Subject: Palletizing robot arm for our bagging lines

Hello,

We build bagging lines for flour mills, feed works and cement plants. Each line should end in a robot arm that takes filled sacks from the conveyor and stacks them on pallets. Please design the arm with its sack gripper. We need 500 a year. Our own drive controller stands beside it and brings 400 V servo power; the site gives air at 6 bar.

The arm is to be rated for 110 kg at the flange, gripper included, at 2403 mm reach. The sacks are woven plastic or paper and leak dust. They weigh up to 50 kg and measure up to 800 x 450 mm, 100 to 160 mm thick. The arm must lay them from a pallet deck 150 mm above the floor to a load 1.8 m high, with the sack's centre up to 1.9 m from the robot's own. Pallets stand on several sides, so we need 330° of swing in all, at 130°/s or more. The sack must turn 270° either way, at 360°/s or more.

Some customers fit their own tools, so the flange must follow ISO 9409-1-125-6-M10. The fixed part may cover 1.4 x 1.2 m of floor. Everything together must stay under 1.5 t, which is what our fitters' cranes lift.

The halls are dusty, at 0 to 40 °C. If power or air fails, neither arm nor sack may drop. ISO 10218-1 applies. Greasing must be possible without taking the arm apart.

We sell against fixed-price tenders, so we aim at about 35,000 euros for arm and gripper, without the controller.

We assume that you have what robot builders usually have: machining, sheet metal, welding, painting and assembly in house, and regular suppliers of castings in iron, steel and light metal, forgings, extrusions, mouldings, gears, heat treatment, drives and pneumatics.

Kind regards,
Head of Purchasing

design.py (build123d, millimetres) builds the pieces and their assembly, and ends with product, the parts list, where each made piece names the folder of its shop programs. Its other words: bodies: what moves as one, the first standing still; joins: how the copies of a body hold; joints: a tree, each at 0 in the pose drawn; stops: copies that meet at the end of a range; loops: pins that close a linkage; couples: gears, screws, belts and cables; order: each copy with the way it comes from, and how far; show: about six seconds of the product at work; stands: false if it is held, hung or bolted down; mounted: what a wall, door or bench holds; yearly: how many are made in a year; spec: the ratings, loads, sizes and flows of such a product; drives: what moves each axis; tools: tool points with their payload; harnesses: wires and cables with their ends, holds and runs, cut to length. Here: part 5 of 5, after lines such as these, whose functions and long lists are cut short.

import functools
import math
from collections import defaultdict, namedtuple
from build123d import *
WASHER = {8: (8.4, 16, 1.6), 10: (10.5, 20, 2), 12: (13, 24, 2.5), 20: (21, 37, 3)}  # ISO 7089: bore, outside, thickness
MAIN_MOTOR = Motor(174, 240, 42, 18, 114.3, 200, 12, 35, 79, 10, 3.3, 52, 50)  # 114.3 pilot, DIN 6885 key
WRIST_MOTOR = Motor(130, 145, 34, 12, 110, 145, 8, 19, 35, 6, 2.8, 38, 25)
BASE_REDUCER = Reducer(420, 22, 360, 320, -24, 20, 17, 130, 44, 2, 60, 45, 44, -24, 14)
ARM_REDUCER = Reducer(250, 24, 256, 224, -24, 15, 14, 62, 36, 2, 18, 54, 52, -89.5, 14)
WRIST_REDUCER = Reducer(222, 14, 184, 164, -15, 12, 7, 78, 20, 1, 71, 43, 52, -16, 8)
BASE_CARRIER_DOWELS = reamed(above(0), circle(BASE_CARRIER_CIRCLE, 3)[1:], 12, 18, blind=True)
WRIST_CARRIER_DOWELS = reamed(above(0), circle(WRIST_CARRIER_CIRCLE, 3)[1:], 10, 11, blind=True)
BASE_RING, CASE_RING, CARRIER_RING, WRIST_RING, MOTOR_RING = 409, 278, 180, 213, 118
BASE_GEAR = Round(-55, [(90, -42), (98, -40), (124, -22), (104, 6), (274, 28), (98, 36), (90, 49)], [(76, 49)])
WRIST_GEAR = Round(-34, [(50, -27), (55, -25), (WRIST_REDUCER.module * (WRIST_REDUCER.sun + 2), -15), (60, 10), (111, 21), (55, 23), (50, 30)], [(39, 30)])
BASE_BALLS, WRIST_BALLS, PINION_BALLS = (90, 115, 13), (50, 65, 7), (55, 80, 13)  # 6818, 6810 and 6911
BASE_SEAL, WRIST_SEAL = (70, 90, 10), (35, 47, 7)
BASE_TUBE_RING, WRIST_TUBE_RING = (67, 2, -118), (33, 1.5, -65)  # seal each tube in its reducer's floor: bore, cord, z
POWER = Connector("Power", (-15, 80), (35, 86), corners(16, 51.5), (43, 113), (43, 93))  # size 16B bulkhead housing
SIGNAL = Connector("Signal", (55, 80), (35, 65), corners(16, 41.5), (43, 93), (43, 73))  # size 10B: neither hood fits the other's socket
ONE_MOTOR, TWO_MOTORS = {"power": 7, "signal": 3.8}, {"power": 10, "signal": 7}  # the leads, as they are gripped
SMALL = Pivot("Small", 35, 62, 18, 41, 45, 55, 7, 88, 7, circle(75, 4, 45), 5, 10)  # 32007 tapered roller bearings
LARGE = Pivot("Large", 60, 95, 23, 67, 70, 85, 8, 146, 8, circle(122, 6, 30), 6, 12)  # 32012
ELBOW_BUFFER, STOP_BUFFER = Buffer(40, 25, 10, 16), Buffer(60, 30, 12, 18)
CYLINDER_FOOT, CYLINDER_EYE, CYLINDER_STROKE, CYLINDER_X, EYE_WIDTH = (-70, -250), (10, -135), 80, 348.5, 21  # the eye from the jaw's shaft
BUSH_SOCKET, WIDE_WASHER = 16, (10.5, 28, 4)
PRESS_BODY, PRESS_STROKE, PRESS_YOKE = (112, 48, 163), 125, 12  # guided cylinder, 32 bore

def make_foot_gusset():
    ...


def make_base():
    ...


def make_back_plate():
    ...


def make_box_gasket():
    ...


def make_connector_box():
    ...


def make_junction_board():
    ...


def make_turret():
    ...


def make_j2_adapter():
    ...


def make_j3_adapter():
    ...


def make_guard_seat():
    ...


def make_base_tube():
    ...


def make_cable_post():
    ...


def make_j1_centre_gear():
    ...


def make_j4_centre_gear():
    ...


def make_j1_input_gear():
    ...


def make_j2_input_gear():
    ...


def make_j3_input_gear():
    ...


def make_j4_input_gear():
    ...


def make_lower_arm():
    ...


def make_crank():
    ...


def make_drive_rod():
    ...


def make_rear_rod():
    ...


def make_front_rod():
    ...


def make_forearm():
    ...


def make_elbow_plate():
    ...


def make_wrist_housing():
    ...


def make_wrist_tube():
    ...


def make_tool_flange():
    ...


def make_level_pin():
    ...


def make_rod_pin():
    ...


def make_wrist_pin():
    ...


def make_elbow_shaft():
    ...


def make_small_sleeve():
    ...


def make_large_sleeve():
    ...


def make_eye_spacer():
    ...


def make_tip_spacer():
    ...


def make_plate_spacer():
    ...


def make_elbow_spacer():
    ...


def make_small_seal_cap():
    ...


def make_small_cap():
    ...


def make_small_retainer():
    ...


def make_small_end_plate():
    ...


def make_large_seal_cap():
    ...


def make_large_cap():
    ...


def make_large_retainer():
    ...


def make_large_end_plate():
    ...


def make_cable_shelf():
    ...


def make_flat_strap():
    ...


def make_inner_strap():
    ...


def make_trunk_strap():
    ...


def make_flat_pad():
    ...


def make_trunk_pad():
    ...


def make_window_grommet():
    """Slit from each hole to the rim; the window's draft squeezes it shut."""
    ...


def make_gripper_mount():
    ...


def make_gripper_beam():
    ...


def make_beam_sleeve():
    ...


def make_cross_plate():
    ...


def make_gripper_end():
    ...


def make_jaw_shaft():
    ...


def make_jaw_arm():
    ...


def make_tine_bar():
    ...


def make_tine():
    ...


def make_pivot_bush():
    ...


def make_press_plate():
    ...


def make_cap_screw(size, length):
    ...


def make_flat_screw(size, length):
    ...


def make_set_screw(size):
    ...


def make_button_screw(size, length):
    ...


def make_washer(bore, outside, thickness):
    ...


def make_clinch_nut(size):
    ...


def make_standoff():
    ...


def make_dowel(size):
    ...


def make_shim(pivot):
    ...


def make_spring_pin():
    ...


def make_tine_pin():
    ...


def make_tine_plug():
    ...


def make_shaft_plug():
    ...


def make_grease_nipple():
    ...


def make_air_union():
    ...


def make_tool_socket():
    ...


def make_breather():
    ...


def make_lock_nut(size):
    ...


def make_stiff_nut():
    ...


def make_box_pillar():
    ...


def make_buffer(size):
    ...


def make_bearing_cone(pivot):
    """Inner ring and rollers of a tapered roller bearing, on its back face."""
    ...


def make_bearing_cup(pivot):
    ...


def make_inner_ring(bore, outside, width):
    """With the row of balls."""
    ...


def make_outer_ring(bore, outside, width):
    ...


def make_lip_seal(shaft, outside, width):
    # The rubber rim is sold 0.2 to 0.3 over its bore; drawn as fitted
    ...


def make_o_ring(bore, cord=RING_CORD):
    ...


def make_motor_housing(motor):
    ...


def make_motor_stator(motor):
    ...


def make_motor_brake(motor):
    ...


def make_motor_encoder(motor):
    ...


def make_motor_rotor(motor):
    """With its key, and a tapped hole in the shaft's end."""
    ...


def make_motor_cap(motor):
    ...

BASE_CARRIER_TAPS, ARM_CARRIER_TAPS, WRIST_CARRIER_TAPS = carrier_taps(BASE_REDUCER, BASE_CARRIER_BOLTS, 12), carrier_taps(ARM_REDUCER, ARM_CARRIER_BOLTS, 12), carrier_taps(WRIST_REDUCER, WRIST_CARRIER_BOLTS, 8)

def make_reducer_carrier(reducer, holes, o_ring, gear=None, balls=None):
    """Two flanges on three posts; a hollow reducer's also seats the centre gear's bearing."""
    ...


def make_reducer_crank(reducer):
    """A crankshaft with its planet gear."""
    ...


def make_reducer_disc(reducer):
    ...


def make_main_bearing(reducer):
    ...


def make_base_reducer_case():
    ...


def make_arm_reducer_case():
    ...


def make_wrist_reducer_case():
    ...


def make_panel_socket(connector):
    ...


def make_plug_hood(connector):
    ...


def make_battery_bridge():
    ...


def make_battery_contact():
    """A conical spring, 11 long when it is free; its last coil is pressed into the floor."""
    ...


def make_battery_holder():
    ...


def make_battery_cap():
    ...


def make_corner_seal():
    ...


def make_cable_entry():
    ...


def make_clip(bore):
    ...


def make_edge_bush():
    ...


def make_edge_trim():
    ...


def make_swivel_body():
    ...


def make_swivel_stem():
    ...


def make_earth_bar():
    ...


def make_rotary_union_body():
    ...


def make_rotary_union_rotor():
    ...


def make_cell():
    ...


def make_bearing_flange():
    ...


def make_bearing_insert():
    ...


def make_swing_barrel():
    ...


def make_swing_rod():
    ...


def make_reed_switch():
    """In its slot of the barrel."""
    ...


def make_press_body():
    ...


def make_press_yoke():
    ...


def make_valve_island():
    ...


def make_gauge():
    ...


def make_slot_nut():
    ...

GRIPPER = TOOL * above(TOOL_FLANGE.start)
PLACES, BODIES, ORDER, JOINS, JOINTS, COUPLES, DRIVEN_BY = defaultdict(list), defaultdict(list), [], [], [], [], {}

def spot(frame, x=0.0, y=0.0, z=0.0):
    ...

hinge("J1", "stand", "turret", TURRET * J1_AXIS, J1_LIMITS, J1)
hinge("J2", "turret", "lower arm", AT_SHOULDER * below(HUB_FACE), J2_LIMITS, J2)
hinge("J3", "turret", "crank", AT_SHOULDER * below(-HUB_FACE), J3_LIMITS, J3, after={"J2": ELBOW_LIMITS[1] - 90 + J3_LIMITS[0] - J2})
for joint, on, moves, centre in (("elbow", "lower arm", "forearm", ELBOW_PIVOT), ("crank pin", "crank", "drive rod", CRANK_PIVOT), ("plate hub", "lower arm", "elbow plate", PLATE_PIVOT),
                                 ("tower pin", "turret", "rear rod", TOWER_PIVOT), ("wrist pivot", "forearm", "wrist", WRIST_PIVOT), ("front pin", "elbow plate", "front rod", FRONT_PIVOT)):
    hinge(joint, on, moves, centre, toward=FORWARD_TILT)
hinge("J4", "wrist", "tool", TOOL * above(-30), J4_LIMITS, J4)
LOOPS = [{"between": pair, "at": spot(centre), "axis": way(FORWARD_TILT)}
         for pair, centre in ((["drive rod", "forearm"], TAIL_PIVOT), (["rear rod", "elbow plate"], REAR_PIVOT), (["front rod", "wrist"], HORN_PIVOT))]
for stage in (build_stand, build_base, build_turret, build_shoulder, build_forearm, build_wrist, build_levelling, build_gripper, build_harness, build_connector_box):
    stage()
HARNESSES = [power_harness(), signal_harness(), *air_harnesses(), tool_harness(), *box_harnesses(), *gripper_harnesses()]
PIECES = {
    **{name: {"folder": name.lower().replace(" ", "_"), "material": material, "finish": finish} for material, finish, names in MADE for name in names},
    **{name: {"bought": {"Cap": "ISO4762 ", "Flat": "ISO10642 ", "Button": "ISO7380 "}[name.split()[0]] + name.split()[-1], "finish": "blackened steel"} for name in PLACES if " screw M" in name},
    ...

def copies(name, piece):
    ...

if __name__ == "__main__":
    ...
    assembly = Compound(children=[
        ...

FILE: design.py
        *copies("Foot gusset", make_foot_gusset()),  # Foot gusset
        *copies("Base", make_base()),  # Base
        *copies("Base reducer case", make_base_reducer_case()),  # Base reducer case
        *copies("Base reducer carrier", make_reducer_carrier(BASE_REDUCER, [BASE_CARRIER_TAPS, BASE_CARRIER_DOWELS], BASE_RING, BASE_GEAR, BASE_BALLS)),  # Base reducer carrier
        *copies("Base reducer crank", make_reducer_crank(BASE_REDUCER)),  # Base reducer crank
        *copies("Base reducer disc", make_reducer_disc(BASE_REDUCER)),  # Base reducer disc
        *copies("Base main bearing", make_main_bearing(BASE_REDUCER)),  # Base main bearing
        *copies("Base tube", make_base_tube()),  # Base tube
        *copies("O-ring 67x2", make_o_ring(*BASE_TUBE_RING[:2])),  # O-ring 67x2
        *copies("Washer M20", make_washer(*WASHER[20])),  # Washer M20
        *copies("Base bearing inner", make_inner_ring(*BASE_BALLS)),  # Base bearing inner
        *copies("Base bearing outer", make_outer_ring(*BASE_BALLS)),  # Base bearing outer
        *copies("J1 centre gear", make_j1_centre_gear()),  # J1 centre gear
        *copies("O-ring 409x3", make_o_ring(BASE_RING)),  # O-ring 409x3
        *copies("Turret", make_turret()),  # Turret
        *copies("Base tube seal", make_lip_seal(*BASE_SEAL)),  # Base tube seal
        *copies("Dowel 12", make_dowel(12)),  # Dowel 12
        *copies("Stop buffer", make_buffer(STOP_BUFFER)),  # Stop buffer
        *copies("Buffer", make_buffer(ELBOW_BUFFER)),  # Buffer
        *copies("Grease nipple", make_grease_nipple()),  # Grease nipple
        *copies("Grease plug M10", make_set_screw(10)),  # Grease plug M10
        *copies("Cable post", make_cable_post()),  # Cable post
        *copies("Clinch nut M6", make_clinch_nut(6)),  # Clinch nut M6
        *copies("Trunk pad", make_trunk_pad()),  # Trunk pad
        *copies("Trunk strap", make_trunk_strap()),  # Trunk strap
        *copies("Flat pad", make_flat_pad()),  # Flat pad
        *copies("Flat strap", make_flat_strap()),  # Flat strap
        *copies("Inner strap", make_inner_strap()),  # Inner strap
        *copies("Level pin", make_level_pin()),  # Level pin
        *copies("J3 adapter", make_j3_adapter()),  # J3 adapter
        *copies("Crank", make_crank()),  # Crank
        *copies("Arm reducer case", make_arm_reducer_case()),  # Arm reducer case
        *copies("Arm reducer carrier", make_reducer_carrier(ARM_REDUCER, [ARM_CARRIER_TAPS], CARRIER_RING)),  # Arm reducer carrier
        *copies("Arm reducer crank", make_reducer_crank(ARM_REDUCER)),  # Arm reducer crank
        *copies("Arm reducer disc", make_reducer_disc(ARM_REDUCER)),  # Arm reducer disc
        *copies("Arm main bearing", make_main_bearing(ARM_REDUCER)),  # Arm main bearing
        *copies("O-ring 278x3", make_o_ring(CASE_RING)),  # O-ring 278x3
        *copies("O-ring 180x3", make_o_ring(CARRIER_RING)),  # O-ring 180x3
        *copies("Drive rod", make_drive_rod()),  # Drive rod
        *copies("Small bearing cone", make_bearing_cone(SMALL)),  # Small bearing cone
        *copies("Small bearing cup", make_bearing_cup(SMALL)),  # Small bearing cup
        *copies("Small shim", make_shim(SMALL)),  # Small shim
        *copies("Small seal cap", make_small_seal_cap()),  # Small seal cap
        *copies("Small seal", make_lip_seal(SMALL.collar, SMALL.seal, SMALL.seal_width)),  # Small seal
        *copies("Eye spacer", make_eye_spacer()),  # Eye spacer
        *copies("Grease plug M6", make_set_screw(6)),  # Grease plug M6
        *copies("Rod pin", make_rod_pin()),  # Rod pin
        *copies("Small end plate", make_small_end_plate()),  # Small end plate
        *copies("Small sleeve", make_small_sleeve()),  # Small sleeve
        *copies("Small retainer", make_small_retainer()),  # Small retainer
        *copies("J2 adapter", make_j2_adapter()),  # J2 adapter
        *copies("Lower arm", make_lower_arm()),  # Lower arm
        *copies("Main motor rotor", make_motor_rotor(MAIN_MOTOR)),  # Main motor rotor
        *copies("Main motor housing", make_motor_housing(MAIN_MOTOR)),  # Main motor housing
        *copies("Main motor stator", make_motor_stator(MAIN_MOTOR)),  # Main motor stator
        *copies("Main motor brake", make_motor_brake(MAIN_MOTOR)),  # Main motor brake
        *copies("Main motor encoder", make_motor_encoder(MAIN_MOTOR)),  # Main motor encoder
        *copies("Main motor cap", make_motor_cap(MAIN_MOTOR)),  # Main motor cap
        *copies("O-ring 118x3", make_o_ring(MOTOR_RING)),  # O-ring 118x3
        *copies("J3 input gear", make_j3_input_gear()),  # J3 input gear
        *copies("J2 input gear", make_j2_input_gear()),  # J2 input gear
        *copies("Guard seat", make_guard_seat()),  # Guard seat
        *copies("Forearm", make_forearm()),  # Forearm
        *copies("Large bearing cone", make_bearing_cone(LARGE)),  # Large bearing cone
        *copies("Large bearing cup", make_bearing_cup(LARGE)),  # Large bearing cup
        *copies("Large shim", make_shim(LARGE)),  # Large shim
        *copies("Large seal cap", make_large_seal_cap()),  # Large seal cap
        *copies("Large seal", make_lip_seal(LARGE.collar, LARGE.seal, LARGE.seal_width)),  # Large seal
        *copies("Elbow spacer", make_elbow_spacer()),  # Elbow spacer
        *copies("Tip spacer", make_tip_spacer()),  # Tip spacer
        *copies("Elbow shaft", make_elbow_shaft()),  # Elbow shaft
        *copies("Large end plate", make_large_end_plate()),  # Large end plate
        *copies("Large sleeve", make_large_sleeve()),  # Large sleeve
        *copies("Wrist housing", make_wrist_housing()),  # Wrist housing
        *copies("Wrist tube seal", make_lip_seal(*WRIST_SEAL)),  # Wrist tube seal
        *copies("Wrist bearing inner", make_inner_ring(*WRIST_BALLS)),  # Wrist bearing inner
        *copies("Wrist bearing outer", make_outer_ring(*WRIST_BALLS)),  # Wrist bearing outer
        *copies("Wrist reducer case", make_wrist_reducer_case()),  # Wrist reducer case
        *copies("Wrist reducer carrier", make_reducer_carrier(WRIST_REDUCER, [WRIST_CARRIER_TAPS, WRIST_CARRIER_DOWELS], WRIST_RING, WRIST_GEAR, WRIST_BALLS)),  # Wrist reducer carrier
        *copies("Wrist reducer crank", make_reducer_crank(WRIST_REDUCER)),  # Wrist reducer crank
        *copies("Wrist reducer disc", make_reducer_disc(WRIST_REDUCER)),  # Wrist reducer disc
        *copies("Wrist main bearing", make_main_bearing(WRIST_REDUCER)),  # Wrist main bearing
        *copies("J4 centre gear", make_j4_centre_gear()),  # J4 centre gear
        *copies("O-ring 213x3", make_o_ring(WRIST_RING)),  # O-ring 213x3
        *copies("Washer M8", make_washer(*WASHER[8])),  # Washer M8
        *copies("Wrist tube", make_wrist_tube()),  # Wrist tube
        *copies("O-ring 33x1.5", make_o_ring(*WRIST_TUBE_RING[:2])),  # O-ring 33x1.5
        *copies("Tool flange", make_tool_flange()),  # Tool flange
        *copies("Rotary union body", make_rotary_union_body()),  # Rotary union body
        *copies("Rotary union rotor", make_rotary_union_rotor()),  # Rotary union rotor
        *copies("Cable shelf", make_cable_shelf()),  # Cable shelf
        *copies("Wrist motor rotor", make_motor_rotor(WRIST_MOTOR)),  # Wrist motor rotor
        *copies("Wrist motor housing", make_motor_housing(WRIST_MOTOR)),  # Wrist motor housing
        *copies("Wrist motor stator", make_motor_stator(WRIST_MOTOR)),  # Wrist motor stator
        *copies("Wrist motor brake", make_motor_brake(WRIST_MOTOR)),  # Wrist motor brake
        *copies("Wrist motor encoder", make_motor_encoder(WRIST_MOTOR)),  # Wrist motor encoder
        *copies("Wrist motor cap", make_motor_cap(WRIST_MOTOR)),  # Wrist motor cap
        *copies("J4 input gear", make_j4_input_gear()),  # J4 input gear
        *copies("Wrist pin", make_wrist_pin()),  # Wrist pin
        *copies("Small cap", make_small_cap()),  # Small cap
        *copies("Front rod", make_front_rod()),  # Front rod
        *copies("Elbow plate", make_elbow_plate()),  # Elbow plate
        *copies("Plate spacer", make_plate_spacer()),  # Plate spacer
        *copies("Large retainer", make_large_retainer()),  # Large retainer
        *copies("Large cap", make_large_cap()),  # Large cap
        *copies("Rear rod", make_rear_rod()),  # Rear rod
        *copies("J1 input gear", make_j1_input_gear()),  # J1 input gear
        *copies("Pinion bearing inner", make_inner_ring(*PINION_BALLS)),  # Pinion bearing inner
        *copies("Pinion bearing outer", make_outer_ring(*PINION_BALLS)),  # Pinion bearing outer
        *copies("Gripper mount", make_gripper_mount()),  # Gripper mount
        *copies("Dowel 10", make_dowel(10)),  # Dowel 10
        *copies("Cross plate", make_cross_plate()),  # Cross plate
        *copies("Press body", make_press_body()),  # Press body
        *copies("Press yoke", make_press_yoke()),  # Press yoke
        *copies("Gripper beam", make_gripper_beam()),  # Gripper beam
        *copies("Beam sleeve", make_beam_sleeve()),  # Beam sleeve
        *copies("Slot nut", make_slot_nut()),  # Slot nut
        *copies("Valve island", make_valve_island()),  # Valve island
        *copies("Gauge", make_gauge()),  # Gauge
        *copies("Gripper end", make_gripper_end()),  # Gripper end
        *copies("Bearing flange", make_bearing_flange()),  # Bearing flange
        *copies("Bearing insert", make_bearing_insert()),  # Bearing insert
        *copies("Washer M12", make_washer(*WASHER[12])),  # Washer M12
        *copies("Tine bar", make_tine_bar()),  # Tine bar
        *copies("Tine", make_tine()),  # Tine
        *copies("Jaw arm", make_jaw_arm()),  # Jaw arm
        *copies("Jaw shaft", make_jaw_shaft()),  # Jaw shaft
        *copies("Spring pin", make_spring_pin()),  # Spring pin
        *copies("Tine pin", make_tine_pin()),  # Tine pin
        *copies("Tine plug", make_tine_plug()),  # Tine plug
        *copies("Shaft plug", make_shaft_plug()),  # Shaft plug
        *copies("Set screw", make_set_screw(6)),  # Set screw
        *copies("Swing barrel", make_swing_barrel()),  # Swing barrel
        *copies("Swing rod", make_swing_rod()),  # Swing rod
        *copies("Reed switch", make_reed_switch()),  # Reed switch
        *copies("Pivot bush", make_pivot_bush()),  # Pivot bush
        *copies("Washer M10", make_washer(*WASHER[10])),  # Washer M10
        *copies("Wide washer", make_washer(*WIDE_WASHER)),  # Wide washer
        *copies("Stiff nut M10", make_stiff_nut()),  # Stiff nut M10
        *copies("Press plate", make_press_plate()),  # Press plate
        *copies("Back plate", make_back_plate()),  # Back plate
        *copies("Clinch nut M5", make_clinch_nut(5)),  # Clinch nut M5
        *copies("Box gasket", make_box_gasket()),  # Box gasket
        *copies("Box pillar", make_box_pillar()),  # Box pillar
        *copies("Earth bar", make_earth_bar()),  # Earth bar
        *copies("Cable entry", make_cable_entry()),  # Cable entry
        *copies("Edge bush", make_edge_bush()),  # Edge bush
        *copies("Edge trim", make_edge_trim()),  # Edge trim
        *copies("Swivel body", make_swivel_body()),  # Swivel body
        *copies("Swivel stem", make_swivel_stem()),  # Swivel stem
        *copies("P-clip 10", make_clip(TWO_MOTORS["power"])),  # P-clip 10
        *copies("P-clip 7", make_clip(ONE_MOTOR["power"])),  # P-clip 7
        *copies("P-clip 4", make_clip(ONE_MOTOR["signal"])),  # P-clip 4
        *copies("Window grommet", make_window_grommet()),  # Window grommet
        *copies("Corner seal", make_corner_seal()),  # Corner seal
        *copies("Connector box", make_connector_box()),  # Connector box
        *copies("Clinch nut M4", make_clinch_nut(4)),  # Clinch nut M4
        *copies("Standoff", make_standoff()),  # Standoff
        *copies("Junction board", make_junction_board()),  # Junction board
        *copies("Power socket", make_panel_socket(POWER)),  # Power socket
        *copies("Signal socket", make_panel_socket(SIGNAL)),  # Signal socket
        *copies("Power hood", make_plug_hood(POWER)),  # Power hood
        *copies("Signal hood", make_plug_hood(SIGNAL)),  # Signal hood
        *copies("Air union", make_air_union()),  # Air union
        *copies("Lock nut M20", make_lock_nut(20)),  # Lock nut M20
        *copies("Tool socket", make_tool_socket()),  # Tool socket
        *copies("Breather", make_breather()),  # Breather
        *copies("Lock nut M16", make_lock_nut(16)),  # Lock nut M16
        *copies("Battery holder", make_battery_holder()),  # Battery holder
        *copies("Cell", make_cell()),  # Cell
        *copies("Battery contact", make_battery_contact()),  # Battery contact
        *copies("Floor bridge", make_battery_bridge()),  # Floor bridge
        *copies("Battery cap", make_battery_cap()),  # Battery cap
        *copies("Cap bridge", make_battery_bridge()),  # Cap bridge
        *copies("Button screw M8x12", make_button_screw(8, 12)),  # Button screw M8x12
        *copies("Cap screw M3x6", make_cap_screw(3, 6)),  # Cap screw M3x6
        *copies("Cap screw M4x8", make_cap_screw(4, 8)),  # Cap screw M4x8
        *copies("Cap screw M4x16", make_cap_screw(4, 16)),  # Cap screw M4x16
        *copies("Cap screw M4x20", make_cap_screw(4, 20)),  # Cap screw M4x20
        *copies("Cap screw M5x10", make_cap_screw(5, 10)),  # Cap screw M5x10
        *copies("Cap screw M5x12", make_cap_screw(5, 12)),  # Cap screw M5x12
        *copies("Cap screw M5x16", make_cap_screw(5, 16)),  # Cap screw M5x16
        *copies("Cap screw M5x25", make_cap_screw(5, 25)),  # Cap screw M5x25
        *copies("Cap screw M6x8", make_cap_screw(6, 8)),  # Cap screw M6x8
        *copies("Cap screw M6x10", make_cap_screw(6, 10)),  # Cap screw M6x10
        *copies("Cap screw M6x12", make_cap_screw(6, 12)),  # Cap screw M6x12
        *copies("Cap screw M6x16", make_cap_screw(6, 16)),  # Cap screw M6x16
        *copies("Cap screw M6x20", make_cap_screw(6, 20)),  # Cap screw M6x20
        *copies("Cap screw M6x45", make_cap_screw(6, 45)),  # Cap screw M6x45
        *copies("Cap screw M8x25", make_cap_screw(8, 25)),  # Cap screw M8x25
        *copies("Cap screw M8x30", make_cap_screw(8, 30)),  # Cap screw M8x30
        *copies("Cap screw M8x35", make_cap_screw(8, 35)),  # Cap screw M8x35
        *copies("Cap screw M8x45", make_cap_screw(8, 45)),  # Cap screw M8x45
        *copies("Cap screw M8x55", make_cap_screw(8, 55)),  # Cap screw M8x55
        *copies("Cap screw M8x90", make_cap_screw(8, 90)),  # Cap screw M8x90
        *copies("Cap screw M8x100", make_cap_screw(8, 100)),  # Cap screw M8x100
        *copies("Cap screw M8x110", make_cap_screw(8, 110)),  # Cap screw M8x110
        *copies("Cap screw M10x25", make_cap_screw(10, 25)),  # Cap screw M10x25
        *copies("Cap screw M10x30", make_cap_screw(10, 30)),  # Cap screw M10x30
        *copies("Cap screw M10x55", make_cap_screw(10, 55)),  # Cap screw M10x55
        *copies("Cap screw M10x80", make_cap_screw(10, 80)),  # Cap screw M10x80
        *copies("Cap screw M10x90", make_cap_screw(10, 90)),  # Cap screw M10x90
        *copies("Cap screw M12x30", make_cap_screw(12, 30)),  # Cap screw M12x30
        *copies("Cap screw M12x35", make_cap_screw(12, 35)),  # Cap screw M12x35
        *copies("Cap screw M12x40", make_cap_screw(12, 40)),  # Cap screw M12x40
        *copies("Cap screw M12x45", make_cap_screw(12, 45)),  # Cap screw M12x45
        *copies("Cap screw M12x50", make_cap_screw(12, 50)),  # Cap screw M12x50
        *copies("Cap screw M12x70", make_cap_screw(12, 70)),  # Cap screw M12x70
        *copies("Cap screw M20x50", make_cap_screw(20, 50)),  # Cap screw M20x50
        *copies("Flat screw M4x8", make_flat_screw(4, 8)),  # Flat screw M4x8
        *copies("Flat screw M5x16", make_flat_screw(5, 16)),  # Flat screw M5x16
        *copies("Flat screw M6x20", make_flat_screw(6, 20)),  # Flat screw M6x20
        *copies("Flat screw M8x25", make_flat_screw(8, 25)),  # Flat screw M8x25
        *copies("Flat screw M10x25", make_flat_screw(10, 25)),  # Flat screw M10x25
        *copies("Flat screw M12x30", make_flat_screw(12, 30)),  # Flat screw M12x30
    ])

product = {
    "name": "Four-axis palletizing robot with stand and sack gripper",
    "yearly": 500,
    "pieces": PIECES,
    "bodies": BODIES,
    "joins": JOINS,
    "joints": JOINTS,
    "loops": LOOPS,
    "couples": COUPLES,
    "stops": [{"joint": joint, "at": at, "between": DRIVEN_BY[joint]}
              for joint, stroke in (("left cylinder", CYLINDER_STROKE), ("right cylinder", CYLINDER_STROKE), ("press", PRESS_STROKE)) for at in (0, stroke)],
    "drives": [
        # Motor torque x ratio x 0.8 gives 3560, 3740, 3740 and (at 0.85) 434 N m; the reducers set the peaks.
        # J4's top speed is 3970 rpm at the motor and 70 at the reducer, for a fraction of a second; over a cycle the reducer averages under 15 of its 50 rpm.
        # J1's 145 is for the arm without a sack. With one, the controller keeps J1 to 130 and the sack's sideways acceleration to 13 m/s2.
        {"joint": "J1", "by": DRIVEN_BY["J1"], "rated": 3000, "peak": 7000, "speed": 145, "brake": True},
        {"joint": "J2", "by": DRIVEN_BY["J2"], "rated": 3500, "peak": 8000, "speed": 130, "brake": True},
        {"joint": "J3", "by": DRIVEN_BY["J3"], "rated": 3000, "peak": 7000, "speed": 140, "brake": True},
        {"joint": "J4", "by": DRIVEN_BY["J4"], "rated": 400, "peak": 1000, "speed": 420, "brake": True},
        # Cylinders on their weaker, rod side, at 5 and 6 bar
        {"joint": "left cylinder", "by": DRIVEN_BY["left cylinder"], "rated": 2350, "peak": 2820, "speed": 250},
        {"joint": "right cylinder", "by": DRIVEN_BY["right cylinder"], "rated": 2350, "peak": 2820, "speed": 250},
        {"joint": "press", "by": DRIVEN_BY["press"], "rated": 300, "peak": 360, "speed": 300},
    ],
    "tools": [{"on": "Tool flange-1", "at": spot(GRIPPER), "payload_kg": 110}],
    "order": ORDER,
    "harnesses": HARNESSES,
    "show": [
        {"move": {"left cylinder": CYLINDER_STROKE, "right cylinder": CYLINDER_STROKE}, "seconds": 0.4},
        {"move": {"J2": 27, "J3": 36}, "seconds": 0.6},
        {"move": {"left cylinder": 0, "right cylinder": 0, "press": 80}, "seconds": 0.5},
        {"move": {"J2": -12, "J3": -15}, "seconds": 0.8},
        {"move": {"J1": -95, "J4": 90, "J2": 15, "J3": 0}, "seconds": 1.2},
        {"move": {"J2": 52, "J3": 40}, "seconds": 0.8},
        {"move": {"left cylinder": CYLINDER_STROKE, "right cylinder": CYLINDER_STROKE, "press": 0}, "seconds": 0.5},
        {"move": {"J2": 5, "J3": -5}, "seconds": 0.7},
        {"move": {"J1": 0, "J2": 0, "J3": 0, "J4": 0, "left cylinder": 0, "right cylinder": 0}, "seconds": 1.1},
    ],
    "stands": False,
    "mounted": [f"Stand foot-{k}" for k in range(1, 5)],  # two M16 floor anchors a foot, and the shims under feet and base, belong to the site
    "spec": {"grams": 1030000 + 240000 + 55000,
             "mates": [["Tool flange-1", "PCD 125"]], "loads": [{"on": "Tool flange-1", "newtons": 1080, "way": [0, 0, -1]}]},
}
